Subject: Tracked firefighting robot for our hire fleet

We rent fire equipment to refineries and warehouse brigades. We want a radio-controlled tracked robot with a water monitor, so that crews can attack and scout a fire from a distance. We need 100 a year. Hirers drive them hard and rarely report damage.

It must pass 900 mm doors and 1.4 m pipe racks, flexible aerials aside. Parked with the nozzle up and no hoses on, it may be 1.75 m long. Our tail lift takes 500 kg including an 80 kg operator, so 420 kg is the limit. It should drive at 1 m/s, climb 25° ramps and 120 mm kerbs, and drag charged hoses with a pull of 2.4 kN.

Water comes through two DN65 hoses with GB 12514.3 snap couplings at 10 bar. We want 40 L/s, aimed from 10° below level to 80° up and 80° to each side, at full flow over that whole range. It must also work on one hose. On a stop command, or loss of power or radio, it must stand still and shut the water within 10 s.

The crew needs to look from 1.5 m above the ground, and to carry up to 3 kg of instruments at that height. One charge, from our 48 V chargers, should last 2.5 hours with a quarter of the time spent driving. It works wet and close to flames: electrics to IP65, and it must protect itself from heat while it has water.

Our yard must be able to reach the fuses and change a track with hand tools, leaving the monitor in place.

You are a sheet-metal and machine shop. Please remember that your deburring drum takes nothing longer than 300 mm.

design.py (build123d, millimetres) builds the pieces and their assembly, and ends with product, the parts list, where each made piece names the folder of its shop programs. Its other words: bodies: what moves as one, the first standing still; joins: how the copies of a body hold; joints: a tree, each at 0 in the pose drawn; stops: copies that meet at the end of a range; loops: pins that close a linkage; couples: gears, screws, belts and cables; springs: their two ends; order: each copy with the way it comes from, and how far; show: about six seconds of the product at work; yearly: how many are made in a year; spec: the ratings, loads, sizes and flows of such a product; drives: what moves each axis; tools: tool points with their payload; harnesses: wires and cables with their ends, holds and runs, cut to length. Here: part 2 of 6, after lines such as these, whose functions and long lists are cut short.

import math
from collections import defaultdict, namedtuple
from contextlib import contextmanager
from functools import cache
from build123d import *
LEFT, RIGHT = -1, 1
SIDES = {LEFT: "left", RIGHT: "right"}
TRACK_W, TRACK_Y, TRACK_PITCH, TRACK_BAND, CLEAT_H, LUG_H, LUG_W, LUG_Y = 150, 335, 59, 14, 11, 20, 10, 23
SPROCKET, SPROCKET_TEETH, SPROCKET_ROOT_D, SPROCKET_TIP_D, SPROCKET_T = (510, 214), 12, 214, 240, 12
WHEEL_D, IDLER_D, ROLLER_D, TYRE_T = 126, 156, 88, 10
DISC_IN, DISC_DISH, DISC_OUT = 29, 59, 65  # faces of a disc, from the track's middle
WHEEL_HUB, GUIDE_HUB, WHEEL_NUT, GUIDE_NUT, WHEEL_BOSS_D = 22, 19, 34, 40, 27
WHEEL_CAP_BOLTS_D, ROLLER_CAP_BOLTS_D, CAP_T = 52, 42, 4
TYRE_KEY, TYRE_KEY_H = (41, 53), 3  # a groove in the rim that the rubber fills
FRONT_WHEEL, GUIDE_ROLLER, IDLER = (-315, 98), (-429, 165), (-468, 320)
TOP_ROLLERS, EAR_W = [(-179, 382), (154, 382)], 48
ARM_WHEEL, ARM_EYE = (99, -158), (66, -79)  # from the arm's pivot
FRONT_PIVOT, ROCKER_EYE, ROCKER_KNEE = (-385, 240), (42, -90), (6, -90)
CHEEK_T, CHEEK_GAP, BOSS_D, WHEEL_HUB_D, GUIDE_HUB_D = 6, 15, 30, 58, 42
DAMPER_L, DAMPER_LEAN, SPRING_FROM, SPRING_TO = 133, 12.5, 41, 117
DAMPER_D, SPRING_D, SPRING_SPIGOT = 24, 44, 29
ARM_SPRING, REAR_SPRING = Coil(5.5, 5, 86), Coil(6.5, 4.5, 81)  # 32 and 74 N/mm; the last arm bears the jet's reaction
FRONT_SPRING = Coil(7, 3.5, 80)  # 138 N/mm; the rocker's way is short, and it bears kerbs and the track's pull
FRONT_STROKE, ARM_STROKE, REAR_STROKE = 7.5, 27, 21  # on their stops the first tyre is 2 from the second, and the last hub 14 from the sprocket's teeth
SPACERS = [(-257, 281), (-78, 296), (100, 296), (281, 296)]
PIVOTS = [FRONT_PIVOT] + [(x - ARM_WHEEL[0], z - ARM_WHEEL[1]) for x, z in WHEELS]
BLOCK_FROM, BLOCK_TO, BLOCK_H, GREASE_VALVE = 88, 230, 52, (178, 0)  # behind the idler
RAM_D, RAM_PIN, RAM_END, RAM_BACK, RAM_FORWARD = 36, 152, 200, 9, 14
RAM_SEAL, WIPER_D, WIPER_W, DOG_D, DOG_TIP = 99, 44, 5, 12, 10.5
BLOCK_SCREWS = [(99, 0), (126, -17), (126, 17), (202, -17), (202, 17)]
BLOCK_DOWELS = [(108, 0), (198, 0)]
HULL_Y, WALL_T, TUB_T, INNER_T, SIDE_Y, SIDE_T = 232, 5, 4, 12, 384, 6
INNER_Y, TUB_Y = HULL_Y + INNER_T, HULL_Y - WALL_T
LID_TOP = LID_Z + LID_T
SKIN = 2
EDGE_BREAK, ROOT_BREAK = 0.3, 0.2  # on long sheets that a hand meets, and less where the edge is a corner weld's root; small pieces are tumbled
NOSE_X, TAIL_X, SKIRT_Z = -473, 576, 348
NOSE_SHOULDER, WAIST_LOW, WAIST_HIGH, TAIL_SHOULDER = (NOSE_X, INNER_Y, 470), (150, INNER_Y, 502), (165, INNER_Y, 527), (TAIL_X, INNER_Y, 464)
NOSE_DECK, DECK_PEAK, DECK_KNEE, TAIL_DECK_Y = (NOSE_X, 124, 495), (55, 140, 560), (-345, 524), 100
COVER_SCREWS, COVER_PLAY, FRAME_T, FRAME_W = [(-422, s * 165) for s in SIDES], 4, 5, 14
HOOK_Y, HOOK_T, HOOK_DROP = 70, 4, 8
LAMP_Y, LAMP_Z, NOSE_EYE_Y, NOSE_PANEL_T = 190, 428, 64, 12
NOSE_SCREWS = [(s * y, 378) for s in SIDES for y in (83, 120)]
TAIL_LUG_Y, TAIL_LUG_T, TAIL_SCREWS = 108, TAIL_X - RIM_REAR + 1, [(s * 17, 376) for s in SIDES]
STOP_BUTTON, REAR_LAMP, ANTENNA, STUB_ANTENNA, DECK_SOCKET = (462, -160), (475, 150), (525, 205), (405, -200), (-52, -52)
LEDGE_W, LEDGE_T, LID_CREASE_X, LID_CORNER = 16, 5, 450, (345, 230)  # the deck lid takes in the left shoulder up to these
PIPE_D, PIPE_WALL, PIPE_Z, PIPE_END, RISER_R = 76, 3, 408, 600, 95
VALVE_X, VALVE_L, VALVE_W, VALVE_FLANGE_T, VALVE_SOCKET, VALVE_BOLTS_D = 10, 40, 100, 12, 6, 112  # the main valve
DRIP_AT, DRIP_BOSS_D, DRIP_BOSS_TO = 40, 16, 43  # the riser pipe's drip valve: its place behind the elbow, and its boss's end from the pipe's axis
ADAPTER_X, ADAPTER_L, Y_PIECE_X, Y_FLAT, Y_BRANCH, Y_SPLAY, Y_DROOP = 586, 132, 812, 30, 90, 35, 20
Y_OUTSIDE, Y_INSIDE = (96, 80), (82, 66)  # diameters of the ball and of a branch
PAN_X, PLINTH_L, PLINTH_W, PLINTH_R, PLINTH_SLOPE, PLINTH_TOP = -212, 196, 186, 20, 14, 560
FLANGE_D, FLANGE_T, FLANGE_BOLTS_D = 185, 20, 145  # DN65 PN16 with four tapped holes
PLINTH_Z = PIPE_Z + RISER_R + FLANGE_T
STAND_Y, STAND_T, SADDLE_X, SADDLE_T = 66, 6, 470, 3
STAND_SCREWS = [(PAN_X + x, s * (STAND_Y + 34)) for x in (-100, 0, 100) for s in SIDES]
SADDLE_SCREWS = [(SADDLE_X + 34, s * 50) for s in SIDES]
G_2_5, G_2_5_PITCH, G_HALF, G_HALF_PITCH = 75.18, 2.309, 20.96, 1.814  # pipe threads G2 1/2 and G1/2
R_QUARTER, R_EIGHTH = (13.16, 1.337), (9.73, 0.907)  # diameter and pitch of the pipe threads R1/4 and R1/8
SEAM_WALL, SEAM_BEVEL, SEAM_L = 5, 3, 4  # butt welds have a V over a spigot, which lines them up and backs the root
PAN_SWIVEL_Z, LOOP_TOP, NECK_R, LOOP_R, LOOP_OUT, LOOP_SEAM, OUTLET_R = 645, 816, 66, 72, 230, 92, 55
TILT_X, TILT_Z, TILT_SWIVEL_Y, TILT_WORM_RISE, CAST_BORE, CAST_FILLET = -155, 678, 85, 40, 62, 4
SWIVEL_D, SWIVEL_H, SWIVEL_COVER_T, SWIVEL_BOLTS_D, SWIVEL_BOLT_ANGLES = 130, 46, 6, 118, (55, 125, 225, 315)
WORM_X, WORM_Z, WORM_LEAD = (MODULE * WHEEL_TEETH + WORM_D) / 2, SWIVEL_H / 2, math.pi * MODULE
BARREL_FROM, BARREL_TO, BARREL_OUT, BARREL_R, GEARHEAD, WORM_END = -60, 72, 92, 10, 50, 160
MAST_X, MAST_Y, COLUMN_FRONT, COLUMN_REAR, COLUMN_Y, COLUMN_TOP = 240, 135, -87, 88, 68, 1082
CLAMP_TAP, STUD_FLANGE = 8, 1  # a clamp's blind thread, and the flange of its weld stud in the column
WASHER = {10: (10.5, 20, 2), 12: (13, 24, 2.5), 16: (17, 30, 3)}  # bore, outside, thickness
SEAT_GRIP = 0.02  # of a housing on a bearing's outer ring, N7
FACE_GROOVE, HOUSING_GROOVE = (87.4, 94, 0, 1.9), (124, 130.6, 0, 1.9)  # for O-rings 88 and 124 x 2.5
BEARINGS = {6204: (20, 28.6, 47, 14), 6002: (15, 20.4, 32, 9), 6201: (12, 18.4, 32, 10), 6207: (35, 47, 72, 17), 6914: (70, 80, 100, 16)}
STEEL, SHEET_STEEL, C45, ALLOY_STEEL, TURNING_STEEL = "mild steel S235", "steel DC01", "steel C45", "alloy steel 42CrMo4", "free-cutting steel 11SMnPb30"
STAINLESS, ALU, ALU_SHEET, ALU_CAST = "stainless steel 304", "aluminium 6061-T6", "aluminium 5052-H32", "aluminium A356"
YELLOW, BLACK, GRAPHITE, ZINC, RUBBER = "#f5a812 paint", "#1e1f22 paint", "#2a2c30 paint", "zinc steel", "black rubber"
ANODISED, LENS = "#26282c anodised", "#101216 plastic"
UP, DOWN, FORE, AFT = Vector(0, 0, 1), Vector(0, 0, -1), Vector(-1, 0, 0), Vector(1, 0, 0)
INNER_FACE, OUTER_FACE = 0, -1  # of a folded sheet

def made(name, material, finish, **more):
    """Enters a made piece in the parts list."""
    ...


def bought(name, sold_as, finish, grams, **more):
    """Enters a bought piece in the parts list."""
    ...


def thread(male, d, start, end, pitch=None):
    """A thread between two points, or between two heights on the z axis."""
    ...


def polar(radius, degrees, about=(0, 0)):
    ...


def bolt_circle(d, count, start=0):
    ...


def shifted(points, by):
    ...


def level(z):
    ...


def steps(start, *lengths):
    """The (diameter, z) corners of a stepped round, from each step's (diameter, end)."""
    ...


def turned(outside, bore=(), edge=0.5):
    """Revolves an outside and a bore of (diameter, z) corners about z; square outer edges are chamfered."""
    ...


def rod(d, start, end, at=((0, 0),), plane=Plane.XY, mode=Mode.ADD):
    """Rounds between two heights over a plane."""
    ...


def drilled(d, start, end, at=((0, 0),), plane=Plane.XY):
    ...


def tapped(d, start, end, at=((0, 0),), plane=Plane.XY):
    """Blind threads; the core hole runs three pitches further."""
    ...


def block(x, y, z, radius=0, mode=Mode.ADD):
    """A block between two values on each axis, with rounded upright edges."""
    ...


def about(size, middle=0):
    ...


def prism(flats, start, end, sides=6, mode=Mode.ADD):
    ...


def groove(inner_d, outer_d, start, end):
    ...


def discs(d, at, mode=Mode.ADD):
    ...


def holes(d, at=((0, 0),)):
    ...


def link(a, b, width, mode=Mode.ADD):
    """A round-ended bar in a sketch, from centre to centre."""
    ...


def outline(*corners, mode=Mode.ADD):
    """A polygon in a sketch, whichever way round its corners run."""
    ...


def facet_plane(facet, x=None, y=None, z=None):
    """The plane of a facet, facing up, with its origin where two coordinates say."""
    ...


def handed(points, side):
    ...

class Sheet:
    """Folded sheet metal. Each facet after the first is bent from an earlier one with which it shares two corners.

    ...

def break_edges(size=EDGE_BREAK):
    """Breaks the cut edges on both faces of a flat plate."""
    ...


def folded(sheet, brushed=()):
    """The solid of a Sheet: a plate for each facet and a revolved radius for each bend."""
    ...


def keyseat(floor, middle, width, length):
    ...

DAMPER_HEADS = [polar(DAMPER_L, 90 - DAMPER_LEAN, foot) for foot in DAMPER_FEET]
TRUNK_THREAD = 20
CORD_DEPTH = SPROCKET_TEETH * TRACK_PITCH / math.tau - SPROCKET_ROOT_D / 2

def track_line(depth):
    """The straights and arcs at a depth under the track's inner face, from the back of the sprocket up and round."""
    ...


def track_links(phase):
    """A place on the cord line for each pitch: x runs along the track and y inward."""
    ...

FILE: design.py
@bought("Track", "endless rubber track belt 150 x 59 x 46 links with aramid cords and steel drive bars", "#2b2b2d rubber", 13000, material="rubber")
def make_track():
    tread, edge = CORD_DEPTH - TRACK_BAND - CLEAT_H, TRACK_W / 2
    with BuildPart() as pitch:
        with BuildSketch(Plane.XZ.offset(-tread)):
            for s in SIDES:
                outline((-20, 10 * s), (20, 10 * s), (20, 38 * s), (10, 44 * s), (10, edge * s),
                        (-20, edge * s), (-20, 34 * s), (-4, 34 * s), (-4, 24 * s), (-20, 24 * s))
        extrude(amount=-CLEAT_H - 5)
        with BuildSketch(level(LUG_Y), level(-LUG_Y)):
            outline((-13, CORD_DEPTH - 2), (13, CORD_DEPTH - 2), (5, CORD_DEPTH + LUG_H), (-5, CORD_DEPTH + LUG_H))
        extrude(amount=LUG_W / 2, both=True)
    with BuildPart() as part:
        with BuildSketch():
            add(Face(Wire(track_line(TRACK_BAND)), [Wire(track_line(0))]))
        extrude(amount=edge, both=True)
        with Locations(*track_links(0.5)):
            add(pitch.part)
        with Locations(*track_links(0)):
            Box(32, 30, SPROCKET_T + 4, mode=Mode.SUBTRACT)
        with BuildSketch():
            add(Face(Wire(track_line(40)), [Wire(track_line(TRACK_BAND + CLEAT_H))]))
        extrude(amount=TRACK_W, both=True, mode=Mode.SUBTRACT)
    return part.part


# ---------------------------------------------------------------- Suspension; z runs outward from the track's middle

STUD_FOOT, STUD_END, STUD_FLATS, SPACER_FLATS, STUD_THREAD_L = INNER_Y - TRACK_Y, SIDE_Y - TRACK_Y, 24, 19, INNER_T - 0.5
STUD_SEAT, STUD_THREAD = STUD_FOOT + WASHER[12][2], [thread(True, 12, STUD_FOOT, STUD_FOOT - STUD_THREAD_L)]
BOSS_FROM, BOSS_TO, BUSH_FLANGE, EYE_W, ROLLER_BEARING = -22, STUD_END - 2.2, 2, 18, 46


@made("Side plate", STEEL, GRAPHITE)
def make_side_plate():
    with BuildPart() as part:
        with BuildSketch() as plan:
            outline((-400, 236), (356, 236), (384, 322), (215, 347), (-400, 353))
            discs(42, PIVOTS)
            holes(IDLER_D + 2 * RAM_BACK + 2, [IDLER])
            holes(ROLLER_D + 8, TOP_ROLLERS)
            fillet(plan.vertices(), 3)
            holes(11, PIVOTS + SPACERS)
            holes(9, DAMPER_HEADS + shifted(BLOCK_SCREWS, IDLER))
            holes(22, shifted([GREASE_VALVE], IDLER))
        extrude(amount=SIDE_T)
        break_edges()
    return part.part


def stud(hexagon_to, *journals, flats=STUD_FLATS):
    """Hexagon bar with an M12 end for the inner plate, and journals of (diameter, end); the thread's relief lies in a washer."""
    turned(steps(STUD_FOOT - STUD_THREAD_L, (12, STUD_SEAT + 1)), edge=1)
    groove(9.4, 13, STUD_FOOT, STUD_SEAT)
    prism(flats, STUD_SEAT, hexagon_to)
    if journals:
        turned(steps(hexagon_to - 1, *journals))


@made("Pivot stud", ALLOY_STEEL, "blackened steel", threads=STUD_THREAD)
def make_pivot_stud():
    with BuildPart() as part:
        stud(BOSS_FROM - BUSH_FLANGE - 0.2, (15.95, STUD_END))
        tapped(10, STUD_END, STUD_END - 22)
    return part.part


@made("Damper stud", ALLOY_STEEL, "blackened steel", threads=STUD_THREAD)
def make_damper_stud():
    with BuildPart() as part:
        stud(-EYE_W / 2 - 0.2, (13.95, STUD_END))
        tapped(8, STUD_END, STUD_END - 16)
    return part.part


@made("Spacer stud", ALLOY_STEEL, "blackened steel", threads=STUD_THREAD)
def make_spacer_stud():
    with BuildPart() as part:
        stud(STUD_END, flats=SPACER_FLATS)
        tapped(10, STUD_END, STUD_END - 22)
    return part.part


@made("Roller stud", ALLOY_STEEL, "blackened steel", threads=STUD_THREAD)
def make_roller_stud():
    seat = ROLLER_BEARING + 9
    with BuildPart() as part:
        stud(-DISC_OUT - 2, (20, -seat), (14.99, seat + 3.5))
        groove(14.3, 16, seat + 0.2, seat + 1.3)
    return part.part


@made("Damper sleeve", ALU, ANODISED)
def make_damper_sleeve():
    with BuildPart() as part:
        turned(steps(EYE_W / 2 + 0.2, (20, STUD_END - 0.1)), steps(EYE_W / 2 + 0.2, (14.2, STUD_END - 0.1)))
    return part.part


@made("Arm cheek", STEEL, GRAPHITE)
def make_arm_cheek():
    wheel = Vector(ARM_WHEEL)
    with BuildPart() as part:
        with BuildSketch() as plan:
            link((0, 0), ARM_WHEEL, 36)
            Circle(BOSS_D / 2 + 8)
            discs(WHEEL_HUB_D + 18, [ARM_WHEEL])
            discs(26, [ARM_EYE])
            holes(BOSS_D + 0.3)
            holes(WHEEL_HUB_D + 0.3, [ARM_WHEEL])
            holes(8.4, [ARM_EYE])
            link(wheel * 0.27, wheel * 0.42, 11, Mode.SUBTRACT)
        extrude(amount=CHEEK_T)
    return part.part


@made("Rocker cheek", STEEL, GRAPHITE)
def make_rocker_cheek():
    """The front arm carries the guide roller as well as the first road wheel."""
    wheel, roller = (Vector(p) - Vector(FRONT_PIVOT) for p in (FRONT_WHEEL, GUIDE_ROLLER))
    with BuildPart() as part:
        with BuildSketch():
            for end, width in (((0, 0), 32), (wheel, 36), (roller, 36), (ROCKER_EYE, 26)):
                link(ROCKER_KNEE, end, width)
            for at, d in (((0, 0), BOSS_D), (wheel, WHEEL_HUB_D), (roller, GUIDE_HUB_D)):
                discs(d + 16, [at])
                holes(d + 0.3, [at])
            holes(8.4, [ROCKER_EYE])
        extrude(amount=CHEEK_T)
    return part.part


@made("Pivot boss", STEEL, GRAPHITE)
def make_pivot_boss():
    with BuildPart() as part:
        turned(steps(BOSS_FROM, (BOSS_D, BOSS_TO)), steps(BOSS_FROM, (20, BOSS_TO)))
    return part.part


@bought("Pivot bush", "flanged sintered bronze bush 16 x 20 x 20", "bronze", 22, material="sintered bronze")
def make_pivot_bush():
    with BuildPart() as part:
        turned(steps(-18, (20.04, 0), (26, BUSH_FLANGE)), steps(-18, (16, BUSH_FLANGE)))
    return part.part


def bearing_hub(outside, half, number):
    _, _, seat, width = BEARINGS[number]
    turned(steps(-half, (outside, half)), steps(-half, (seat - SEAT_GRIP, width - half), (seat - 6, half - width), (seat - SEAT_GRIP, half)))


@made("Wheel hub", STEEL, GRAPHITE)
def make_wheel_hub():
    with BuildPart() as part:
        bearing_hub(WHEEL_HUB_D, WHEEL_HUB, 6204)
    return part.part


@made("Guide hub", STEEL, GRAPHITE)
def make_guide_hub():
    with BuildPart() as part:
        bearing_hub(GUIDE_HUB_D, GUIDE_HUB, 6002)
    return part.part


def bearing_spacer(hub, number):
    bore, _, _, width = BEARINGS[number]
    turned(steps(width - hub, (bore + 5, hub - width)), steps(width - hub, (bore + 0.2, hub - width)))


@made("Wheel spacer", TURNING_STEEL, ZINC)
def make_wheel_spacer():
    with BuildPart() as part:
        bearing_spacer(WHEEL_HUB, 6204)
    return part.part


@made("Guide spacer", TURNING_STEEL, ZINC)
def make_guide_spacer():
    with BuildPart() as part:
        bearing_spacer(GUIDE_HUB, 6002)
    return part.part


@made("Wheel axle", C45, ZINC)
def make_wheel_axle():
    with BuildPart() as part:
        prism(STUD_FLATS, -WHEEL_NUT - 16, -WHEEL_NUT)
        turned(steps(-WHEEL_NUT - 1, (19.99, WHEEL_NUT - 4), (16, DISC_DISH - 1.5)), edge=0.8)
    return part.part


@made("Guide axle", C45, ZINC)
def make_guide_axle():
    with BuildPart() as part:
        prism(19, -GUIDE_NUT - 16, -GUIDE_NUT)
        turned(steps(-GUIDE_NUT - 1, (14.99, GUIDE_NUT - 4), (12, DISC_DISH - 1.5)), edge=0.7)
    return part.part


def wheel_disc(rim):
    """One of a pair, dished for its cap."""
    turned(steps(WHEEL_HUB, (WHEEL_BOSS_D, DISC_IN), (rim, DISC_OUT)), steps(WHEEL_HUB, (20.02, WHEEL_NUT), (38, DISC_DISH), (rim - 16, DISC_OUT)))
    groove(rim - 2 * TYRE_KEY_H, rim + 1, *TYRE_KEY)
    tapped(5, DISC_DISH, DISC_DISH - 10, bolt_circle(WHEEL_CAP_BOLTS_D, 4, 45))


@made("Road wheel", ALU, GRAPHITE)
def make_road_wheel():
    with BuildPart() as part:
        wheel_disc(WHEEL_D - 2 * TYRE_T)
    return part.part


@made("Idler wheel", ALU, GRAPHITE)
def make_idler_wheel():
    with BuildPart() as part:
        wheel_disc(IDLER_D - 2 * TYRE_T)
    return part.part


def tyre(d):
    """Vulcanised onto the blasted and primed rim, and keyed in its groove against the track's lugs."""
    rim = d - 2 * TYRE_T
    rod(d, DISC_IN + 0.5, DISC_OUT - 0.5)
    fillet(edges().filter_by(GeomType.CIRCLE), 3)
    drilled(rim - 2 * TYRE_KEY_H, DISC_IN, DISC_OUT)
    for face, flank in zip((DISC_IN, DISC_OUT), TYRE_KEY):
        drilled(rim, face, flank)


@made("Wheel tyre", "rubber NR", RUBBER)
def make_wheel_tyre():
    with BuildPart() as part:
        tyre(WHEEL_D)
    return part.part


@made("Idler tyre", "rubber NR", RUBBER)
def make_idler_tyre():
    with BuildPart() as part:
        tyre(IDLER_D)
    return part.part


@made("Guide roller", ALU, GRAPHITE)
def make_guide_roller():
    with BuildPart() as part:
        turned(steps(GUIDE_HUB, (20, DISC_IN), (ROLLER_D, DISC_OUT)), steps(GUIDE_HUB, (15.02, GUIDE_NUT), (30, DISC_DISH), (72, DISC_OUT)))
        tapped(4, DISC_DISH, DISC_DISH - 8, bolt_circle(ROLLER_CAP_BOLTS_D, 4, 45))
    return part.part


@made("Top roller", ALU, GRAPHITE)
def make_top_roller():
    with BuildPart() as part:
        turned(steps(-DISC_OUT, (ROLLER_D, -DISC_IN), (40, DISC_IN), (ROLLER_D, DISC_OUT)),
               steps(-DISC_OUT, (32 - SEAT_GRIP, -ROLLER_BEARING), (25, ROLLER_BEARING), (32 - SEAT_GRIP, DISC_DISH), (72, DISC_OUT)), edge=0.3)
        tapped(4, DISC_DISH, DISC_DISH - 8, bolt_circle(ROLLER_CAP_BOLTS_D, 4, 45))
    return part.part


@made("Wheel cap", STEEL, GRAPHITE)
def make_wheel_cap():
    with BuildPart() as part:
        rod(74, 0, CAP_T)
        drilled(5.5, 0, CAP_T, bolt_circle(WHEEL_CAP_BOLTS_D, 4, 45))
    return part.part


@made("Roller cap", STEEL, GRAPHITE)
def make_roller_cap():
    with BuildPart() as part:
        rod(60, 0, CAP_T)
        drilled(4.5, 0, CAP_T, bolt_circle(ROLLER_CAP_BOLTS_D, 4, 45))
    return part.part


def arm_swing(eye, stroke):
    """How far an arm swings up while its damper closes by its stroke."""
    near, far = math.hypot(*eye), math.hypot(*polar(DAMPER_L, 90 - DAMPER_LEAN, eye))
    opened, closed = (math.acos((near ** 2 + far ** 2 - length ** 2) / (2 * near * far)) for length in (DAMPER_L, DAMPER_L - stroke))
    return math.degrees(opened - closed)


DAMPER_BODY_TOP = 84
FRONT_DAMPER, DAMPER, REAR_DAMPER = (f"oil damper {DAMPER_L} between bushed eyes, stroke {stroke}, threaded body, with polyurethane bump stop"
                                     for stroke in (FRONT_STROKE, ARM_STROKE, REAR_STROKE))
DAMPER_THREAD = [thread(True, DAMPER_D, 26, 50, 1.5)]


def damper_body():
    with BuildPart() as part:
        turned(steps(0, (12, 26), (DAMPER_D, DAMPER_BODY_TOP)))
        rod(16, *about(CHEEK_GAP - 0.4), plane=Plane.XZ)
        drilled(8.1, -8, 8, plane=Plane.XZ)
        drilled(10.1, 28, DAMPER_BODY_TOP)
    return part.part


@bought("Damper body", DAMPER, "chrome", 130, material=C45, threads=DAMPER_THREAD)
def make_damper_body():
    return damper_body()


@bought("Front damper body", FRONT_DAMPER, "chrome", 130, material=C45, threads=DAMPER_THREAD)
def make_front_damper_body():
    return damper_body()


@bought("Rear damper body", REAR_DAMPER, "chrome", 130, material=C45, threads=DAMPER_THREAD)
def make_rear_damper_body():
    return damper_body()


def damper_rod(stroke):
    turned(steps(60, (10, DAMPER_BODY_TOP + stroke), (SPRING_SPIGOT, SPRING_TO), (SPRING_D, SPRING_TO + 2), (12, DAMPER_L)), edge=0)
    rod(22, *about(EYE_W), [(0, DAMPER_L)], Plane.XZ)
    drilled(14, *about(EYE_W), [(0, DAMPER_L)], Plane.XZ)


@bought("Damper rod", DAMPER, "blackened steel", 90, material=C45)
def make_damper_rod():
    with BuildPart() as part:
        damper_rod(ARM_STROKE)
    return part.part


@bought("Front damper rod", FRONT_DAMPER, "blackened steel", 100, material=C45)
def make_front_damper_rod():
    with BuildPart() as part:
        damper_rod(FRONT_STROKE)
    return part.part


@bought("Rear damper rod", REAR_DAMPER, "blackened steel", 95, material=C45)
def make_rear_damper_rod():
    with BuildPart() as part:
        damper_rod(REAR_STROKE)
    return part.part


@made("Spring collar", ALU, "aluminium", threads=[thread(False, DAMPER_D, SPRING_FROM - 6, SPRING_FROM + 4, 1.5)])
def make_spring_collar():
    """Sets the spring's preload; its thread passes over the damper's foot eye."""
    with BuildPart() as part:
        turned(steps(SPRING_FROM - 6, (SPRING_D, SPRING_FROM), (SPRING_SPIGOT, SPRING_FROM + 4)))
        drilled(DAMPER_D, SPRING_FROM - 6, SPRING_FROM + 4)
    return part.part


def coil_room(coil):
    rod(SPRING_D, 0, SPRING_TO - SPRING_FROM)
    drilled(SPRING_D - 2 * coil.wire, 0, SPRING_TO - SPRING_FROM)


@made("Suspension spring", "spring steel", BLACK)
def make_suspension_spring():
    with BuildPart() as part:
        coil_room(ARM_SPRING)
    return part.part


@made("Front spring", "spring steel", BLACK)
def make_front_spring():
    with BuildPart() as part:
        coil_room(FRONT_SPRING)
    return part.part


@made("Rear spring", "spring steel", BLACK)
def make_rear_spring():
    with BuildPart() as part:
        coil_room(REAR_SPRING)
    return part.part


SEAL_GROOVE = RAM_D + 4, *about(3.4, RAM_SEAL)


@made("Tension block", ALU, ANODISED, threads=[thread(False, 10, (*GREASE_VALVE, STUD_END), (*GREASE_VALVE, STUD_END - 12), 1)])
def make_tension_block():
    """The idler's grease cylinder. Wiper and O-ring lie in its mouth, so that the whole guide runs in the grease."""
    with BuildPart() as part:
        block((BLOCK_FROM, BLOCK_TO), about(BLOCK_H), (STUD_FOOT, STUD_END))
        drilled(RAM_D, BLOCK_FROM, RAM_END + RAM_BACK + 2, plane=Plane.YZ)
        drilled(WIPER_D, BLOCK_FROM, BLOCK_FROM + WIPER_W, plane=Plane.YZ)
        chamfer([edge for edge in part.edges().filter_by(GeomType.CIRCLE) if (2 * edge.radius, round(edge.arc_center.X)) in ((WIPER_D, BLOCK_FROM), (RAM_D, BLOCK_FROM + WIPER_W))], 0.5)
        drilled(*SEAL_GROOVE, plane=Plane.YZ)
        drilled(16, DOG_TIP, STUD_END, [(RAM_PIN, 0)])
        for d, floor in ((10, STUD_END - 12), (9, STUD_END - 16), (4, 0)):
            drilled(d, floor, STUD_END, [GREASE_VALVE])
        tapped(8, STUD_END, STUD_END - 16, BLOCK_SCREWS)
        drilled(10.2, STUD_FOOT, STUD_FOOT + 17, BLOCK_DOWELS)
    return part.part


RAM_TURNED_D = RAM_D - 0.1  # 25 um of hard chrome bring it to f7
RAM_SLOT = DOG_TIP - 1, RAM_PIN + (RAM_FORWARD - RAM_BACK) / 2, DOG_D + 0.1, RAM_FORWARD + RAM_BACK + DOG_D
RAM_FLAT, RAM_FLAT_FROM = 16, GREASE_VALVE[0] - RAM_BACK - 2


@made("Idler ram", "structural steel S355", GRAPHITE)
def make_idler_ram():
    """Hard-chromed. The guide screw in its slot keeps the idler upright and ends its travel; the flat leads the grease behind it. A blow of 2 g bends it to 160 MPa."""
    with BuildPart() as part:
        turned([*steps(21, (RAM_TURNED_D, RAM_END - 3)), (RAM_D - 2, RAM_END)], edge=0)
        drilled(WHEEL_HUB_D, -RAM_D, RAM_D, plane=Plane.YZ)
        keyseat(*RAM_SLOT)
        block((RAM_FLAT, RAM_D), about(RAM_D), (RAM_FLAT_FROM, RAM_END), mode=Mode.SUBTRACT)
    return part.part


@bought("Ram wiper", f"press-in rod wiper {RAM_D} x {WIPER_D} x {WIPER_W}, NBR on a steel case", RUBBER, 6, material="rubber NBR")
def make_ram_wiper():
    with BuildPart() as part:
        turned(steps(0, (WIPER_D + 0.2, WIPER_W)), [*steps(0, (RAM_D - 0.9, 1)), (RAM_D + 2, WIPER_W)], edge=0)
    return part.part


@bought("Guide screw", "dog-point set screw ISO 4028 M16 x 35, stainless, with locking sealant", "stainless steel", 40, material=STAINLESS,
        threads=[thread(True, 16, 8, 35)])
def make_guide_screw():
    """With it unscrewed, the ram draws out of the block."""
    with BuildPart() as part:
        turned(steps(0, (DOG_D, 8), (16, 35)))
        prism(8, 27, 35, mode=Mode.SUBTRACT)
    return part.part


@bought("Grease valve", "track adjuster grease nipple M10 x 1 with check ball and bleed groove, stainless", "stainless steel", 20, material=STAINLESS,
        threads=[thread(True, 10, 0, -10, 1)])
def make_grease_valve():
    """A grease gun on it tightens the track; slackened by a turn, it lets the idler back."""
    with BuildPart() as part:
        turned([*steps(-10, (10, 12)), (4.5, 15), (6.5, 17), (6.5, 18), (4, 20)], edge=0)
        prism(14, 0, 10)
    return part.part


# ---------------------------------------------------------------- Cover

VENT_FACET, SHOULDER_FACET = [NOSE_DECK, DECK_PEAK, WAIST_LOW], [DECK_PEAK, WAIST_HIGH, TAIL_SHOULDER]
KNEE_DECK = tuple(facet_plane(VENT_FACET, x=DECK_KNEE[0], z=DECK_KNEE[1]).origin)
TAIL_DECK = tuple(facet_plane(SHOULDER_FACET, x=TAIL_X, y=TAIL_DECK_Y).origin)
DECK_FACETS = [[a, b, *handed([b, a], LEFT)] for a, b in ((KNEE_DECK, DECK_PEAK), (NOSE_DECK, KNEE_DECK), (DECK_PEAK, TAIL_DECK))]
NOSE_PANEL_SCREWS = [(s * 108, 470) for s in SIDES]
SPEAKER_SCREWS = [(0, LAMP_Z + 32), (0, LAMP_Z - 30)]


def on_shoulder(x, y):
    return facet_plane(handed(SHOULDER_FACET, math.copysign(1, y)), x=x, y=y)


COLUMN_GAP = (MAST_X + COLUMN_FRONT - SKIN - COVER_PLAY - 1, MAST_X + COLUMN_REAR + SKIN + COVER_PLAY), about(2 * (COLUMN_Y + SKIN + COVER_PLAY), MAST_Y)


def column_opening():
    block(*COLUMN_GAP, (480, 580), 3)


def deck_sheet():
    with BuildPart() as cuts:
        block(about(PLINTH_L + 2 * COVER_PLAY, PAN_X), about(PLINTH_W + 2 * COVER_PLAY), (500, 580), PLINTH_R + COVER_PLAY)
        rod(TRUNK_THREAD + 0.4, -5, 5, plane=facet_plane(DECK_FACETS[0], *DECK_SOCKET))
    return Sheet(DECK_FACETS[:2], SKIN, UP, cuts.part)


@made("Deck", SHEET_STEEL, YELLOW)
def make_deck():
    return folded(deck_sheet(), brushed=[OUTER_FACE])


REAR_DECK = facet_plane(DECK_FACETS[2], x=DECK_PEAK[0], y=0)
REAR_DECK_L = REAR_DECK.to_local_coords(Vector(TAIL_DECK)).X
LEFT_SHOULDER = on_shoulder(DECK_PEAK[0], -DECK_PEAK[1])
LEDGE_GAP = [(x - DECK_PEAK[0]) / REAR_DECK.x_dir.X for x in (*COLUMN_GAP[0], LID_CREASE_X)]  # along the rear deck
FRONT_DECK_SCREWS = [(LEDGE_W / 2, y) for y in (-26, DECK_PEAK[1] - 20)]
REAR_DECK_SCREWS = [(REAR_DECK_L - LEDGE_W / 2, s * (TAIL_DECK_Y - 20)) for s in SIDES]
SHOULDER_SCREWS = [(x, 9 - LID_CORNER[1]) for x in (165, LID_CORNER[0] - 15)]


def along(a, b, axis, value):
    """The point between a and b that has this coordinate."""
    return tuple(p + (q - p) * (value - a[axis]) / (b[axis] - a[axis]) for p, q in zip(a, b))


def lid_seam(gap=0):
    """Where the deck lid parts from the left shoulder: from the crease outward, and then forward to the gusset."""
    x, y = (v - gap for v in LID_CORNER)
    front = along(DECK_PEAK, WAIST_HIGH, 1, y)[0] + 2 * gap
    return [*handed([along(DECK_PEAK, TAIL_DECK, 0, LID_CREASE_X - 1.5 * gap)], LEFT), *(tuple(on_shoulder(at, -y).origin) for at in (x, front))]


def deck_edge(x, inset=0):
    return x, DECK_PEAK[1] + (TAIL_DECK_Y - DECK_PEAK[1]) * x / REAR_DECK_L - inset


def ledge(corners, screws):
    with BuildPart() as part:
        with BuildSketch() as plan:
            outline(*corners)
            fillet(plan.vertices(), 3)
            holes(5, screws)
        extrude(amount=LEDGE_T)
    return part.part


@made("Front ledge", STEEL, YELLOW)
def make_front_ledge():
    end, side = FRONT_DECK_SCREWS[0][1] - 9, LEDGE_GAP[0]
    return ledge([(0, end), deck_edge(0), deck_edge(side), deck_edge(side, LEDGE_W), deck_edge(LEDGE_W, LEDGE_W), (LEDGE_W, end)], FRONT_DECK_SCREWS)


@made("Deck ledge", STEEL, YELLOW)
def make_deck_ledge():
    right, left = ([deck_edge(REAR_DECK_L), deck_edge(x + 1), deck_edge(x + 1, LEDGE_W), deck_edge(REAR_DECK_L - LEDGE_W, LEDGE_W)] for x in LEDGE_GAP[1:])
    return ledge(right + [(x, -y) for x, y in left[::-1]], REAR_DECK_SCREWS)


@made("Shoulder ledge", STEEL, YELLOW)
def make_shoulder_ledge():
    (front, _), (rear, y) = SHOULDER_SCREWS
    corners = [(front - 10, y + 7), (rear + 10, y + 7), (rear + 10, y - 17), (front + 4, y - 17)]
    return ledge(*([tuple(LEFT_SHOULDER.to_local_coords(on_shoulder(*p).origin))[:2] for p in points] for points in (corners, SHOULDER_SCREWS)))


def deck_lid_sheet():
    peak, tail = along(DECK_PEAK, TAIL_DECK, 0, DECK_PEAK[0] + 1), deck_edge(REAR_DECK_L - 0.5, 0.5)
    crease = [*handed([peak], LEFT), lid_seam(0.6)[0]]
    deck = crease + [tuple(REAR_DECK.from_local_coords(p)) for p in ((tail[0], -tail[1]), tail, deck_edge(1, 0.5))]
    with BuildPart() as cuts:
        column_opening()
        rod(6, -1, 1, FRONT_DECK_SCREWS + REAR_DECK_SCREWS, REAR_DECK)
        for at in SHOULDER_SCREWS:
            rod(6, -1, 1, plane=on_shoulder(*at))
    return Sheet([deck, crease + lid_seam(0.6)[1:]], SKIN, UP, cuts.part)


@made("Deck lid", SHEET_STEEL, YELLOW)
def make_deck_lid():
    """Spans the whole service hatch; it comes off with mast and monitor in place."""
    sheet = deck_lid_sheet()
    front, rear = sheet.bends[0]["ends"]
    behind_crease = Edge.make_line(rear, rear + (rear - front))
    with BuildPart() as part:
        add(folded(sheet, brushed=[INNER_FACE, OUTER_FACE]))
        chamfer([edge for edge in part.edges() if behind_crease.distance_to(edge @ 0.5) < 2 * SKIN < edge.length], EDGE_BREAK)
    return part.part


def cover_side_sheet(side):
    """The skirt and the rear shoulder."""
    skirt = [(NOSE_X, INNER_Y, SKIRT_Z), NOSE_SHOULDER, WAIST_LOW, WAIST_HIGH, TAIL_SHOULDER, (TAIL_X, INNER_Y, SKIRT_Z + 4)]
    fittings = [(22.4, STOP_BUTTON), (12.4, STUB_ANTENNA)] if side == LEFT else [(22.4, REAR_LAMP)]
    with BuildPart() as cuts:
        with BuildSketch(Plane.XZ.offset(-side * INNER_Y)):
            for x, z in TOP_ROLLERS:
                link((x, SKIRT_Z - 20), (x, z), EAR_W + 3 * COVER_PLAY)
            with Locations(*[(539, 376 + 8 * k) for k in range(6)]):
                SlotOverall(22, 3.5, rotation=25)
        extrude(amount=5, both=True)
        for d, at in fittings + [(16.4, (ANTENNA[0], side * ANTENNA[1]))]:
            rod(d, -5, 5, plane=on_shoulder(*at))
        column_opening()
    top = handed([*SHOULDER_FACET, TAIL_DECK], side)
    return Sheet([handed(skirt, side), top[1:] + lid_seam() if side == LEFT else top], SKIN, (0, side, 0), cuts.part)


@made("Left cover side", SHEET_STEEL, YELLOW)
def make_left_cover_side():
    return folded(cover_side_sheet(LEFT), brushed=[OUTER_FACE])


@made("Right cover side", SHEET_STEEL, YELLOW)
def make_right_cover_side():
    return folded(cover_side_sheet(RIGHT), brushed=[OUTER_FACE])


def facet_frame(facet, side=RIGHT):
    """Where a flat facet of the cover lies; on the left the same plate is turned over."""
    plane = facet_plane(handed(facet, side), x=facet[0][0], y=side * facet[0][1])
    return plane if side == RIGHT else Plane(plane.origin + plane.z_dir * SKIN, plane.x_dir, -plane.z_dir)


def facet_outline(facet, set_back=0, tips=0.5):
    """A flat facet with its sharp tips rounded off; its last edge is set back where it lies in a valley."""
    corners = [tuple(facet_frame(facet).to_local_coords(Vector(p)))[:2] for p in facet]
    with BuildSketch() as plan:
        outline(*corners)
        if set_back:
            link(corners[-1], corners[0], 2 * set_back, Mode.SUBTRACT)
        fillet(plan.vertices(), tips)
    return plan.sketch


WING_FACET, STRIP_FACET, GUSSET_FACET = [NOSE_DECK, NOSE_SHOULDER, WAIST_LOW], [NOSE_DECK, KNEE_DECK, DECK_PEAK, WAIST_LOW], [DECK_PEAK, WAIST_HIGH, WAIST_LOW]


@made("Cover wing", SHEET_STEEL, YELLOW)
def make_cover_wing():
    with BuildPart() as part:
        extrude(facet_outline(WING_FACET), SKIN, dir=UP)
        break_edges(ROOT_BREAK)
    return part.part


@made("Vent strip", SHEET_STEEL, GRAPHITE)
def make_vent_strip():
    with BuildPart() as part:
        extrude(facet_outline(STRIP_FACET, 0.8), SKIN, dir=UP)
        with BuildSketch(Plane((0, 0, 0), facet_frame(STRIP_FACET).to_local_coords(Vector(WAIST_LOW)), UP)):
            for k in range(11):
                link((150 + 24 * k, -12), (158 + 24.6 * k, -28 - 1.5 * k), 7)
        extrude(amount=SKIN, mode=Mode.SUBTRACT)
        chamfer([edge for face in part.faces() for slot in face.inner_wires() for edge in slot.edges()], EDGE_BREAK)  # its outline is welded all round
    return part.part


@made("Cover gusset", SHEET_STEEL, BLACK)
def make_cover_gusset():
    with BuildPart() as part:
        extrude(facet_outline(GUSSET_FACET, 1.3, 2), SKIN, dir=UP)
    return part.part


def end_outline(bottom, *corners):
    half = [(INNER_Y, bottom), *(p[1:] for p in corners)]
    outline(*half, *((-y, z) for y, z in half[::-1]))


@made("Nose frame", STEEL, YELLOW)
def make_nose_frame():
    """Welded into the cover's mouth; takes the four screws and the two hooks of the nose plate."""
    sill, (inner, outer) = SKIRT_Z + 6 + FRAME_W, (y for y, _ in NOSE_SCREWS if y > 0)
    pad = [(inner - 10, sill), (inner - 10, NOSE_SCREWS[0][1] + 9), (outer + 10, NOSE_SCREWS[0][1] + 9), (outer + 10, sill)]
    half = [*pad, (INNER_Y - FRAME_W, sill), (INNER_Y - FRAME_W, NOSE_SHOULDER[2] - FRAME_W + 3), (NOSE_DECK[1], NOSE_DECK[2] - FRAME_W)]
    with BuildPart() as part:
        with BuildSketch() as plan:
            end_outline(SKIRT_Z + 6, NOSE_SHOULDER, NOSE_DECK)
            outline(*half, *((-y, z) for y, z in half[::-1]), mode=Mode.SUBTRACT)
            fillet(plan.vertices(), 3)
            holes(6, NOSE_SCREWS)
        extrude(amount=FRAME_T)
        break_edges()
    return part.part


@made("Cover foot", STEEL, YELLOW)
def make_cover_foot():
    with BuildPart() as part:
        block((NOSE_X + FRAME_T - COVER_SCREWS[0][0], 17), about(40), (0, FRAME_T), 3)
        drilled(14, 0, FRAME_T)
    return part.part

@made("Nose hook", STEEL, BLACK)
def make_nose_hook():
    """Reaches up behind the nose frame; its slope draws the plate home."""
    throat = FRAME_T + 0.5
    with BuildPart() as part:
        with BuildSketch():
            outline((0, -12), (14, -12), (14, HOOK_DROP - 1), (throat + 2, HOOK_DROP - 1), (throat, 3), (throat, -1), (0, -1))
        extrude(amount=HOOK_T)
    return part.part


@made("Nose plate", SHEET_STEEL, BLACK)
def make_nose_plate():
    """With its four screws out it drops off its hooks, and comes forward on its leads with lamps, camera, range sensor and loudspeaker."""
    with BuildPart() as part:
        with BuildSketch():
            end_outline(SKIRT_Z + 6, NOSE_SHOULDER, NOSE_DECK)
            holes(50.4, [(s * LAMP_Y, LAMP_Z) for s in SIDES])
            holes(31, [(s * NOSE_EYE_Y, LAMP_Z) for s in SIDES])
            holes(7, NOSE_SCREWS)
            holes(4.5, NOSE_PANEL_SCREWS + SPEAKER_SCREWS)
            with Locations((0, LAMP_Z)):
                RectangleRounded(66, 36, 5, mode=Mode.SUBTRACT)
        extrude(amount=SKIN)
        break_edges()
    return part.part


GRILLE_D, GRILLE_PITCH = 6, 8.4
GRILLE = [(GRILLE_PITCH * math.cos(math.pi / 6) * column, LAMP_Z + GRILLE_PITCH * row / 2) for column in range(-4, 5) for row in range(-3, 4) if (column + row) % 2 == 0]


@made("Nose panel", ALU, YELLOW)
def make_nose_panel():
    half = [(80, 389), (136, 416), (124, 497)]
    with BuildPart() as part:
        with BuildSketch() as plan:
            outline(*half, *((-y, z) for y, z in half[::-1]))
            fillet(plan.vertices(), 3)
            holes(30.4, [(s * NOSE_EYE_Y, LAMP_Z) for s in SIDES])
            holes(GRILLE_D, GRILLE)
        extrude(amount=NOSE_PANEL_T)
        tapped(4, NOSE_PANEL_T, NOSE_PANEL_T - 7, NOSE_PANEL_SCREWS + SPEAKER_SCREWS)
    return part.part


@made("Tail plate", SHEET_STEEL, BLACK)
def make_tail_plate():
    with BuildPart() as part:
        with BuildSketch():
            end_outline(SKIRT_Z + 4, TAIL_SHOULDER, TAIL_DECK)
            link((0, SKIRT_Z - 40), (0, PIPE_Z), PIPE_D + 2 * COVER_PLAY, Mode.SUBTRACT)
            for s in SIDES:
                with Locations(*shifted(TAIL_SCREWS, (s * TAIL_LUG_Y, 0))):
                    SlotOverall(12, 7, mode=Mode.SUBTRACT)
        extrude(amount=SKIN)
        break_edges()
    return part.part


# ---------------------------------------------------------------- Pipework

PIPE_BREAK = about(VALVE_L + 2 * (VALVE_FLANGE_T - VALVE_SOCKET), VALVE_X)


def pipe(length):
    with BuildPart() as part:
        rod(PIPE_D, 0, length)
        drilled(PIPE_D - 2 * PIPE_WALL, 0, length)
    return part.part


@made("Main pipe", STAINLESS, YELLOW)
def make_main_pipe():
    return pipe(PIPE_END - PIPE_BREAK[1])


@made("Riser pipe", STAINLESS, YELLOW)
def make_riser_pipe():
    with BuildPart() as part:
        add(pipe(PIPE_BREAK[0] - PAN_X - RISER_R))
        drilled(DRIP_BOSS_D + 0.1, 0, PIPE_D, [(0, DRIP_AT)], Plane.XZ)
    return part.part


@made("Drip boss", STAINLESS, YELLOW)
def make_drip_boss():
    """Welded into the underside of the riser pipe; z runs down from the pipe's axis."""
    bore = PIPE_D / 2 - PIPE_WALL
    with BuildPart() as part:
        turned(steps(bore, (DRIP_BOSS_D, DRIP_BOSS_TO)), steps(bore, (R_EIGHTH[0], DRIP_BOSS_TO)))
    return part.part


MAIN_VALVE = ("wafer butterfly valve DN65 PN16 with modulating actuator 24 V 20 W 40 N m, IP67, PWM input, no hand crank, "
              "shuts tight by spring in 5 s")
VALVE_BORE, VALVE_BOLTS, ACTUATOR_OUT = PIPE_D - 2 * PIPE_WALL, bolt_circle(VALVE_BOLTS_D, 4, 45), 170


@bought("Main valve", MAIN_VALVE, "#2f5f9e paint", 2400, material=ALU_CAST)
def make_main_valve():
    """The water runs along z, and the stem along -x. Its rubber seat seals on both flanges; with their bolts out it is drawn to the deck lid."""
    with BuildPart() as part:
        block(about(VALVE_W), about(VALVE_W), about(VALVE_L), 10)
        rod(36, -70, 0, plane=Plane.YZ)
        block((-ACTUATOR_OUT, -70), about(84), (-85, 40), 8)
        drilled(VALVE_BORE, *about(VALVE_L))
        drilled(9, *about(VALVE_L), VALVE_BOLTS)
        drilled(12.1, -100.1, 45.1, plane=Plane.YZ)
    return part.part


@bought("Main valve disc", MAIN_VALVE, "stainless steel", 280, material=STAINLESS)
def make_main_valve_disc():
    with BuildPart() as part:
        Sphere(VALVE_BORE / 2 - 0.02, rotation=(0, 0, 90))
        Box(VALVE_BORE, VALVE_BORE, 6, mode=Mode.INTERSECT)
        rod(12, -100, 45, plane=Plane.YZ)
    return part.part


@bought("Valve flange", "square socket-weld flange for the DN65 wafer valve, tube 76, stainless 304", YELLOW, 520, material=STAINLESS)
def make_valve_flange():
    with BuildPart() as part:
        block(about(VALVE_W), about(VALVE_W), (0, VALVE_FLANGE_T), 10)
        drilled(VALVE_BORE, 0, VALVE_FLANGE_T)
        drilled(PIPE_D + 0.4, VALVE_FLANGE_T - VALVE_SOCKET, VALVE_FLANGE_T)
        drilled(9, 0, VALVE_FLANGE_T, VALVE_BOLTS)
    return part.part


def quarter_bend(d, start, heading, toward, radius, mode=Mode.ADD):
    """A round of diameter d that leaves start along heading, and turns through a right angle."""
    with BuildSketch(Plane(start, toward, heading)) as section:
        Circle(d / 2)
    revolve(section.sketch, Axis(Vector(start) + Vector(toward) * radius, Vector(heading).cross(Vector(toward))), 90, mode=mode)


def straight(d, start, heading, toward, length, mode=Mode.ADD):
    rod(d, 0, length, plane=Plane(start, toward, heading), mode=mode)


@bought("Riser elbow", "butt-weld elbow EN 10253 DN65 76 x 3, R95, stainless 304", YELLOW, 820, material=STAINLESS)
def make_riser_elbow():
    with BuildPart() as part:
        quarter_bend(PIPE_D, (0, 0, 0), FORE, UP, RISER_R)
        quarter_bend(PIPE_D - 2 * PIPE_WALL, (0, 0, 0), FORE, UP, RISER_R, Mode.SUBTRACT)
    return part.part


GAUGE_PORT = Plane((FLANGE_D / 2, 0, FLANGE_T / 2), (0, 1, 0), AFT)


@made("Riser flange", STAINLESS, YELLOW)
def make_riser_flange():
    with BuildPart() as part:
        rod(FLANGE_D, 0, FLANGE_T)
        drilled(66, 0, FLANGE_T)
        drilled(16, 0, FLANGE_T, bolt_circle(FLANGE_BOLTS_D, 4, 45))
        for d, depth in ((R_QUARTER[0], 11), (11.8, 15), (6, FLANGE_D / 2)):
            drilled(d, -depth, 0, plane=GAUGE_PORT)
    return part.part


@bought("Pressure transmitter", "pressure transmitter 16 bar, R1/4, 12 V 0.1 W, output 0.5 to 2.5 V, M8 socket", "stainless steel", 55,
        threads=[thread(True, R_QUARTER[0], 0, -9, R_QUARTER[1])])
def make_pressure_transmitter():
    with BuildPart() as part:
        turned(steps(-9, (R_QUARTER[0], 3), (16, 40)))
        prism(17, 2, 10)
    return part.part


def riser_leg_sheet():
    top = PIPE_Z + RISER_R - LID_TOP
    with BuildPart() as cuts:
        rod(9, -1, 1, [(x - PAN_X, y - STAND_Y) for x, y in STAND_SCREWS if y > 0])
    foot = [(-120, 0, 0), (120, 0, 0), (120, 50, 0), (-120, 50, 0)]
    web = [(-120, 0, 0), (120, 0, 0), (120, 0, 40), (56, 0, top), (-56, 0, top), (-120, 0, 40)]
    return Sheet([web, foot], STAND_T, (0, 1, 0), cuts.part, radius=12)


@made("Riser leg", STAINLESS, YELLOW)
def make_riser_leg():
    return folded(riser_leg_sheet())


def pipe_saddle_sheet():
    middle = PIPE_Z - LID_TOP
    with BuildPart() as cuts:
        rod(9, -1, 1, shifted(SADDLE_SCREWS, (-SADDLE_X, 0)))
        rod(PIPE_D + 0.4, -1, 1, [(0, middle)], Plane.YZ)
    foot = [(0, -64, 0), (0, 64, 0), (50, 64, 0), (50, -64, 0)]
    return Sheet([foot[:2] + [(0, y, middle - 5) for _, y, _ in foot[1::-1]], foot], SADDLE_T, AFT, cuts.part, radius=4)


@made("Pipe saddle", STAINLESS, YELLOW)
def make_pipe_saddle():
    return folded(pipe_saddle_sheet())


ADAPTER_FLATS, ADAPTER_COLLAR, ADAPTER_BEAD = 106, (24, 44), (114, 124)
INLET_THREAD_L, INLET_SWIVEL_L, RACES = 20, 50, (15, 23)
INLET_SWIVEL = "full-time hose swivel G2 1/2 male to female, 16 bar, two stainless ball races, hard-anodised aluminium"


def weld_socket(face, d=PIPE_D):
    """Bevels the end of a pipe, and bores it for the spigot of the next piece."""
    drilled(d - 2 * SEAM_WALL, -SEAM_L, 0, plane=face)
    with BuildSketch(Plane(face.origin, face.x_dir, -face.y_dir)) as bevel:
        outline((d / 2 - SEAM_BEVEL - 1, 1), (d / 2 + 1, 1), (d / 2 + 1, -SEAM_BEVEL - 1))
    revolve(bevel.sketch, Axis(face.origin, face.z_dir), mode=Mode.SUBTRACT)


def weld_spigot(seam, d=PIPE_D, way=1):
    """The (diameter, z) corners of a spigot and bevel, for a piece that lies above its seam (way 1) or below it."""
    spigot = d - 2 * SEAM_WALL - 0.1
    return [(spigot, seam - way * (SEAM_L - 0.2)), (spigot, seam), (d - 2 * SEAM_BEVEL, seam), (d, seam + way * SEAM_BEVEL)][::way]


@made("Inlet adapter", STAINLESS, YELLOW, threads=[thread(False, G_2_5, ADAPTER_L, ADAPTER_L - INLET_THREAD_L - 1, G_2_5_PITCH)])
def make_inlet_adapter():
    with BuildPart() as part:
        turned([*steps(0, (102, ADAPTER_COLLAR[0]), (113, ADAPTER_COLLAR[1])), (104, ADAPTER_COLLAR[1]), (98, ADAPTER_BEAD[0] - 6),
                *steps(ADAPTER_BEAD[0] - 6, (90, ADAPTER_BEAD[0]), (97, ADAPTER_BEAD[1])), (92, ADAPTER_BEAD[1] + 2.5), (92, ADAPTER_L)],
               steps(0, (PIPE_D + 0.4, PIPE_END - ADAPTER_X), (66, ADAPTER_L - INLET_THREAD_L - 5), (G_2_5, ADAPTER_L)))
        with BuildSketch(level(ADAPTER_COLLAR[0])):
            Circle(70)
            RegularPolygon(ADAPTER_FLATS / 2, 8, major_radius=False, rotation=22.5, mode=Mode.SUBTRACT)
        extrude(amount=ADAPTER_COLLAR[1] - ADAPTER_COLLAR[0], mode=Mode.SUBTRACT)
    return part.part


def ball_races(play):
    """The (diameter, end) steps between the swivel's halves, as far as the second row of balls."""
    return [(d + play, z) for race in RACES for d, z in zip((70, 76), about(4 + play, race))]


@bought("Inlet swivel", INLET_SWIVEL, GRAPHITE, 290, material=ALU, threads=[thread(True, G_2_5, 0, -INLET_THREAD_L, G_2_5_PITCH)])
def make_inlet_swivel():
    """Lets the hoses untwist. Every G2 1/2 thread of the inlet is made up with locking sealant."""
    with BuildPart() as part:
        end = INLET_SWIVEL_L - INLET_THREAD_L - 0.5
        turned(steps(-INLET_THREAD_L, (G_2_5, 0), (85, 8), *ball_races(0), (70, end)), steps(-INLET_THREAD_L, (60, end)))
        for s in SIDES:
            block(about(6, s * 43), about(40), (0, 8), mode=Mode.SUBTRACT)
    return part.part


@bought("Swivel collar", INLET_SWIVEL, GRAPHITE, 170, material=ALU, threads=[thread(False, G_2_5, INLET_SWIVEL_L, INLET_SWIVEL_L - INLET_THREAD_L, G_2_5_PITCH)])
def make_swivel_collar():
    with BuildPart() as part:
        turned(steps(8.1, (85, 36), (90, INLET_SWIVEL_L)), steps(8.1, *ball_races(0.1), (70.1, INLET_SWIVEL_L - INLET_THREAD_L), (G_2_5, INLET_SWIVEL_L)))
        groove(85, 91, 42, 46)
    return part.part


@made("Inlet neck", ALU, GRAPHITE, threads=[thread(True, G_2_5, INLET_SWIVEL_L - INLET_THREAD_L + 1, INLET_SWIVEL_L - 4, G_2_5_PITCH)])
def make_inlet_neck():
    start, seam = INLET_SWIVEL_L - INLET_THREAD_L + 1, Y_PIECE_X - Y_FLAT - ADAPTER_X - ADAPTER_L
    outside = [*steps(start, (G_2_5, INLET_SWIVEL_L), (90, seam - 8)), (PIPE_D, seam - 8), *weld_spigot(seam, way=-1)]
    with BuildPart() as part:
        turned(outside, steps(start, (60, outside[-1][1])), edge=1)
        groove(72, 76, INLET_SWIVEL_L - 4, INLET_SWIVEL_L)
    return part.part


def y_way(ball, d, length, mode=Mode.ADD):
    Sphere(ball / 2, rotation=(0, 0, 180), mode=mode)
    for s in SIDES:
        straight(d, (0, 0, 0), polar(1, s * Y_SPLAY), polar(1, s * (Y_SPLAY + 90)), length, mode)


def y_outside():
    y_way(*Y_OUTSIDE, Y_BRANCH)
    fillet([edge for edge in edges() if edge.geom_type != GeomType.LINE and 0 < edge.center().X and edge.bounding_box().max.X < 0.8 * Y_BRANCH], CAST_FILLET)


Y_STEM = Plane((0, 0, 0), (0, 1, 0), FORE.rotate(Axis.Y, -Y_DROOP))
Y_MOUTHS = [Plane(polar(Y_BRANCH, s * Y_SPLAY), polar(1, s * Y_SPLAY + 90), polar(1, s * Y_SPLAY)) for s in SIDES]
Y_PORTS = [(name, size, Plane(Vector(way) * Y_OUTSIDE[0] / 2, z_dir=way))
           for name, size, way in [*(("Gauge plug", R_QUARTER, polar(1, s * 108)) for s in SIDES), ("Vent plug", R_EIGHTH, UP), ("Drain valve", R_EIGHTH, DOWN)]]


@made("Y piece", ALU_CAST, GRAPHITE)
def make_y_piece():
    with BuildPart() as part:
        y_outside()
        y_way(*Y_INSIDE, Y_BRANCH, Mode.SUBTRACT)
        drilled(90, Y_FLAT, 60, plane=Y_STEM)
        drilled(PIPE_D - 2 * SEAM_WALL, 20, 60, plane=Y_STEM)
        for mouth in Y_MOUTHS:
            weld_socket(mouth, Y_OUTSIDE[1])
        for _, (d, _), port in Y_PORTS:
            drilled(d, -10, 1, plane=port)
    return part.part


def pipe_plug(d, flats, height):
    turned(steps(-6, (d, 2)))
    prism(flats, 1, height)


@bought("Gauge plug", "hexagon pipe plug R1/4, brass", "brass", 15, material="brass C360", threads=[thread(True, R_QUARTER[0], 0, -6, R_QUARTER[1])])
def make_gauge_plug():
    with BuildPart() as part:
        pipe_plug(R_QUARTER[0], 17, 6)
    return part.part


@bought("Vent plug", "hexagon pipe plug R1/8, brass", "brass", 8, material="brass C360", threads=[thread(True, R_EIGHTH[0], 0, -6, R_EIGHTH[1])])
def make_vent_plug():
    with BuildPart() as part:
        pipe_plug(R_EIGHTH[0], 11, 5)
    return part.part


@bought("Drain valve", "automatic drip valve R1/8, brass, shuts at 0.5 bar", "brass", 10, material="brass C360", threads=[thread(True, R_EIGHTH[0], 0, -6, R_EIGHTH[1])])
def make_drain_valve():
    with BuildPart() as part:
        pipe_plug(R_EIGHTH[0], 11, 9)
        drilled(4, 2, 9)
    return part.part


CHECK_SEAT, CHECK_END, SOCKET_L, FLAP_T, FLAP_PIN = 4, 16, 36, 3, (3.5, 2.5)  # from a branch's seam
RING_FROM, RING_TO, RING_TRAVEL, COUPLING_END = 44, 65, 10, 95
CHECK_VALVE = "dual-plate check valve insert DN65, 16 bar, stainless, sprung flaps with rubber faces"
SNAP_COUPLING = "male snap coupling DN65 GB 12514.3 (Machino) with push ring, G2 1/2 male, anodised aluminium"


@made("Branch socket", ALU, GRAPHITE, threads=[thread(False, G_2_5, SOCKET_L, CHECK_END + 4, G_2_5_PITCH)])
def make_branch_socket():
    outside = [*weld_spigot(0, Y_OUTSIDE[1]), (Y_OUTSIDE[1], 6), *steps(6, (90, 14), (84, SOCKET_L))]
    with BuildPart() as part:
        turned(outside, steps(outside[0][1], (Y_INSIDE[1], CHECK_SEAT), (70, CHECK_END), (G_2_5, SOCKET_L)))
    return part.part


@bought("Check valve", CHECK_VALVE, "stainless steel", 150, material=STAINLESS)
def make_check_valve():
    """Clamped under the coupling. With it the robot works on one hose, or on after one has burst."""
    stop = FLAP_PIN[1] - 9
    with BuildPart() as part:
        turned(steps(CHECK_SEAT, (69.9, CHECK_END)), steps(CHECK_SEAT, (56, CHECK_END)), edge=0.3)
        block(about(10), about(60), (CHECK_SEAT, CHECK_SEAT + 6))
        for s in SIDES:
            block(about(13), about(2.4, s * 30.6), (stop - 3, CHECK_SEAT))
            drilled(FLAP_T + 0.06, -s * 29.4, -s * 32, [(a * FLAP_PIN[0], FLAP_PIN[1]) for a in SIDES], Plane.XZ)
        rod(2 * FLAP_PIN[0] - FLAP_T, -30, 30, [(0, stop)], Plane.XZ)
    return part.part


@bought("Check flap", CHECK_VALVE, "stainless steel", 28, material=STAINLESS)
def make_check_flap():
    with BuildPart() as part:
        rod(59, CHECK_SEAT - FLAP_T, CHECK_SEAT)
        split(bisect_by=Plane.YZ.offset(FLAP_PIN[0]))
        rod(FLAP_T, *about(63.4), [FLAP_PIN], Plane.XZ)
    return part.part


@bought("Hose coupling", SNAP_COUPLING, GRAPHITE, 230, material=ALU, threads=[thread(True, G_2_5, SOCKET_L, CHECK_END + 4, G_2_5_PITCH)])
def make_hose_coupling():
    with BuildPart() as part:
        turned([*steps(CHECK_END, (69, CHECK_END + 4), (G_2_5, SOCKET_L), (84, RING_FROM), (63.5, RING_TO + RING_TRAVEL), (68.5, COUPLING_END - 3)), (64, COUPLING_END)],
               steps(CHECK_END, (57, COUPLING_END)))
        for s in SIDES:
            block(about(40), about(6, s * 43), (SOCKET_L, RING_FROM), mode=Mode.SUBTRACT)
    return part.part


@bought("Push ring", SNAP_COUPLING, GRAPHITE, 70, material=ALU)
def make_push_ring():
    """Pushed toward the hose, it lifts the female half's claws from behind the coupling's nose."""
    with BuildPart() as part:
        turned(steps(RING_FROM, (68.5, RING_FROM + 3), (90, RING_FROM + 9), (68.5, RING_TO)), steps(RING_FROM, (63.7, RING_TO)))
    return part.part


# ---------------------------------------------------------------- Monitor; a swivel's z runs from its cover to its flange

SWIVEL_BOLTS = [polar(SWIVEL_BOLTS_D / 2, a) for a in SWIVEL_BOLT_ANGLES]
SWIVEL_BEARINGS, SWIVEL_CLIP, SWIVEL_SEAL, SPINDLE_END, PLINTH_SOCKET = (-3, 33), 49, 57, 62, 20
SPINDLE_D, _, SWIVEL_SEAT, SWIVEL_BEARING_W = BEARINGS[6914]
WORM_BEARINGS = (BARREL_FROM + 10, BARREL_TO - 10)
WORM_AXIS = Plane((WORM_X, 0, WORM_Z), (1, 0, 0), (0, 1, 0))
HANDWHEEL_AT, HANDWHEEL_SCREW, EXTENSION_L = 135, 12, 145
STOP_ANGLE, STOP_H, STOP_STUD_IN, STOP_LUG_W, STOP_LUG_T = 90, 16, 11, 16, 10
STOP_SCREW = [polar(SWIVEL_BOLTS_D / 2, STOP_ANGLE)]
PLINTH_CLAMP, UNDER_BARREL_CLAMP, BEHIND_BARREL_CLAMP, BRACKET_CLAMP = (55, 25), (76, -10), (-35, 27), (-100, -14)  # screws of cable clamps, the first as radius and angle


@made("Plinth", ALU, YELLOW)
def make_plinth():
    height = PLINTH_TOP - PLINTH_Z
    with BuildPart() as part:
        block(about(PLINTH_L), about(PLINTH_W), (0, height), PLINTH_R)
        chamfer(part.edges().group_by(Axis.Z)[-1], PLINTH_SLOPE)
        drilled(60, 0, height)
        drilled(PIPE_D + 0.3, height - PLINTH_SOCKET, height)
        groove(*FACE_GROOVE)
        tapped(4, height, height - CLAMP_TAP, [polar(*PLINTH_CLAMP)])
        with Locations(*[(*p, height) for p in bolt_circle(FLANGE_BOLTS_D, 4, 45)]):
            CounterBoreHole(9, 13.5, 17)
    return part.part


def spindle(foot):
    """Its nose runs 0.25 clear of the seal sleeve, which only the O-ring touches."""
    clip_to = SWIVEL_CLIP + 2.65
    turned([*foot, (PIPE_D, SWIVEL_BEARINGS[0]), *steps(SWIVEL_BEARINGS[0], (SPINDLE_D, clip_to), (SPINDLE_D - 0.4, SPINDLE_END))],
           steps(foot[0][1], (58, SPINDLE_END)), edge=1)
    groove(67, 71, SWIVEL_CLIP, clip_to)
    groove(66, 71, *about(3.4, SWIVEL_SEAL))
    keyseat(32, WORM_Z, 8, 20)


@made("Pan spindle", ALU, YELLOW)
def make_pan_spindle():
    with BuildPart() as part:
        spindle([(PIPE_D, PLINTH_TOP - PLINTH_SOCKET - PAN_SWIVEL_Z)])
    return part.part


@made("Tilt spindle", ALU, YELLOW)
def make_tilt_spindle():
    with BuildPart() as part:
        spindle(weld_spigot(OUTLET_R - TILT_SWIVEL_Y))
    return part.part


@made("Stop lug", ALU_SHEET, YELLOW)
def make_stop_lug():
    """Ends the travel by motor or handwheel; after a start the controller finds its zero against one at a third of the voltage."""
    with BuildPart() as part:
        with BuildSketch() as plan:
            Rectangle(SWIVEL_BOLTS_D / 2 + 2, STOP_LUG_W, align=(Align.MIN, Align.CENTER))
            fillet(plan.vertices(), 2)
            holes(PIPE_D)
        extrude(amount=STOP_LUG_T)
    return part.part


@made("Swivel cover", ALU, YELLOW)
def make_swivel_cover():
    with BuildPart() as part:
        turned(steps(-SWIVEL_COVER_T, (SWIVEL_D, 0), (106.9, 11)),
               steps(-SWIVEL_COVER_T, (77, SWIVEL_BEARINGS[0] - 0.5), (94, SWIVEL_BEARINGS[0]), (SWIVEL_SEAT - SEAT_GRIP, 11)))
        drilled(5.5, -SWIVEL_COVER_T, 0, SWIVEL_BOLTS)
        drilled(6.4, -SWIVEL_COVER_T, 0, STOP_SCREW)
    return part.part
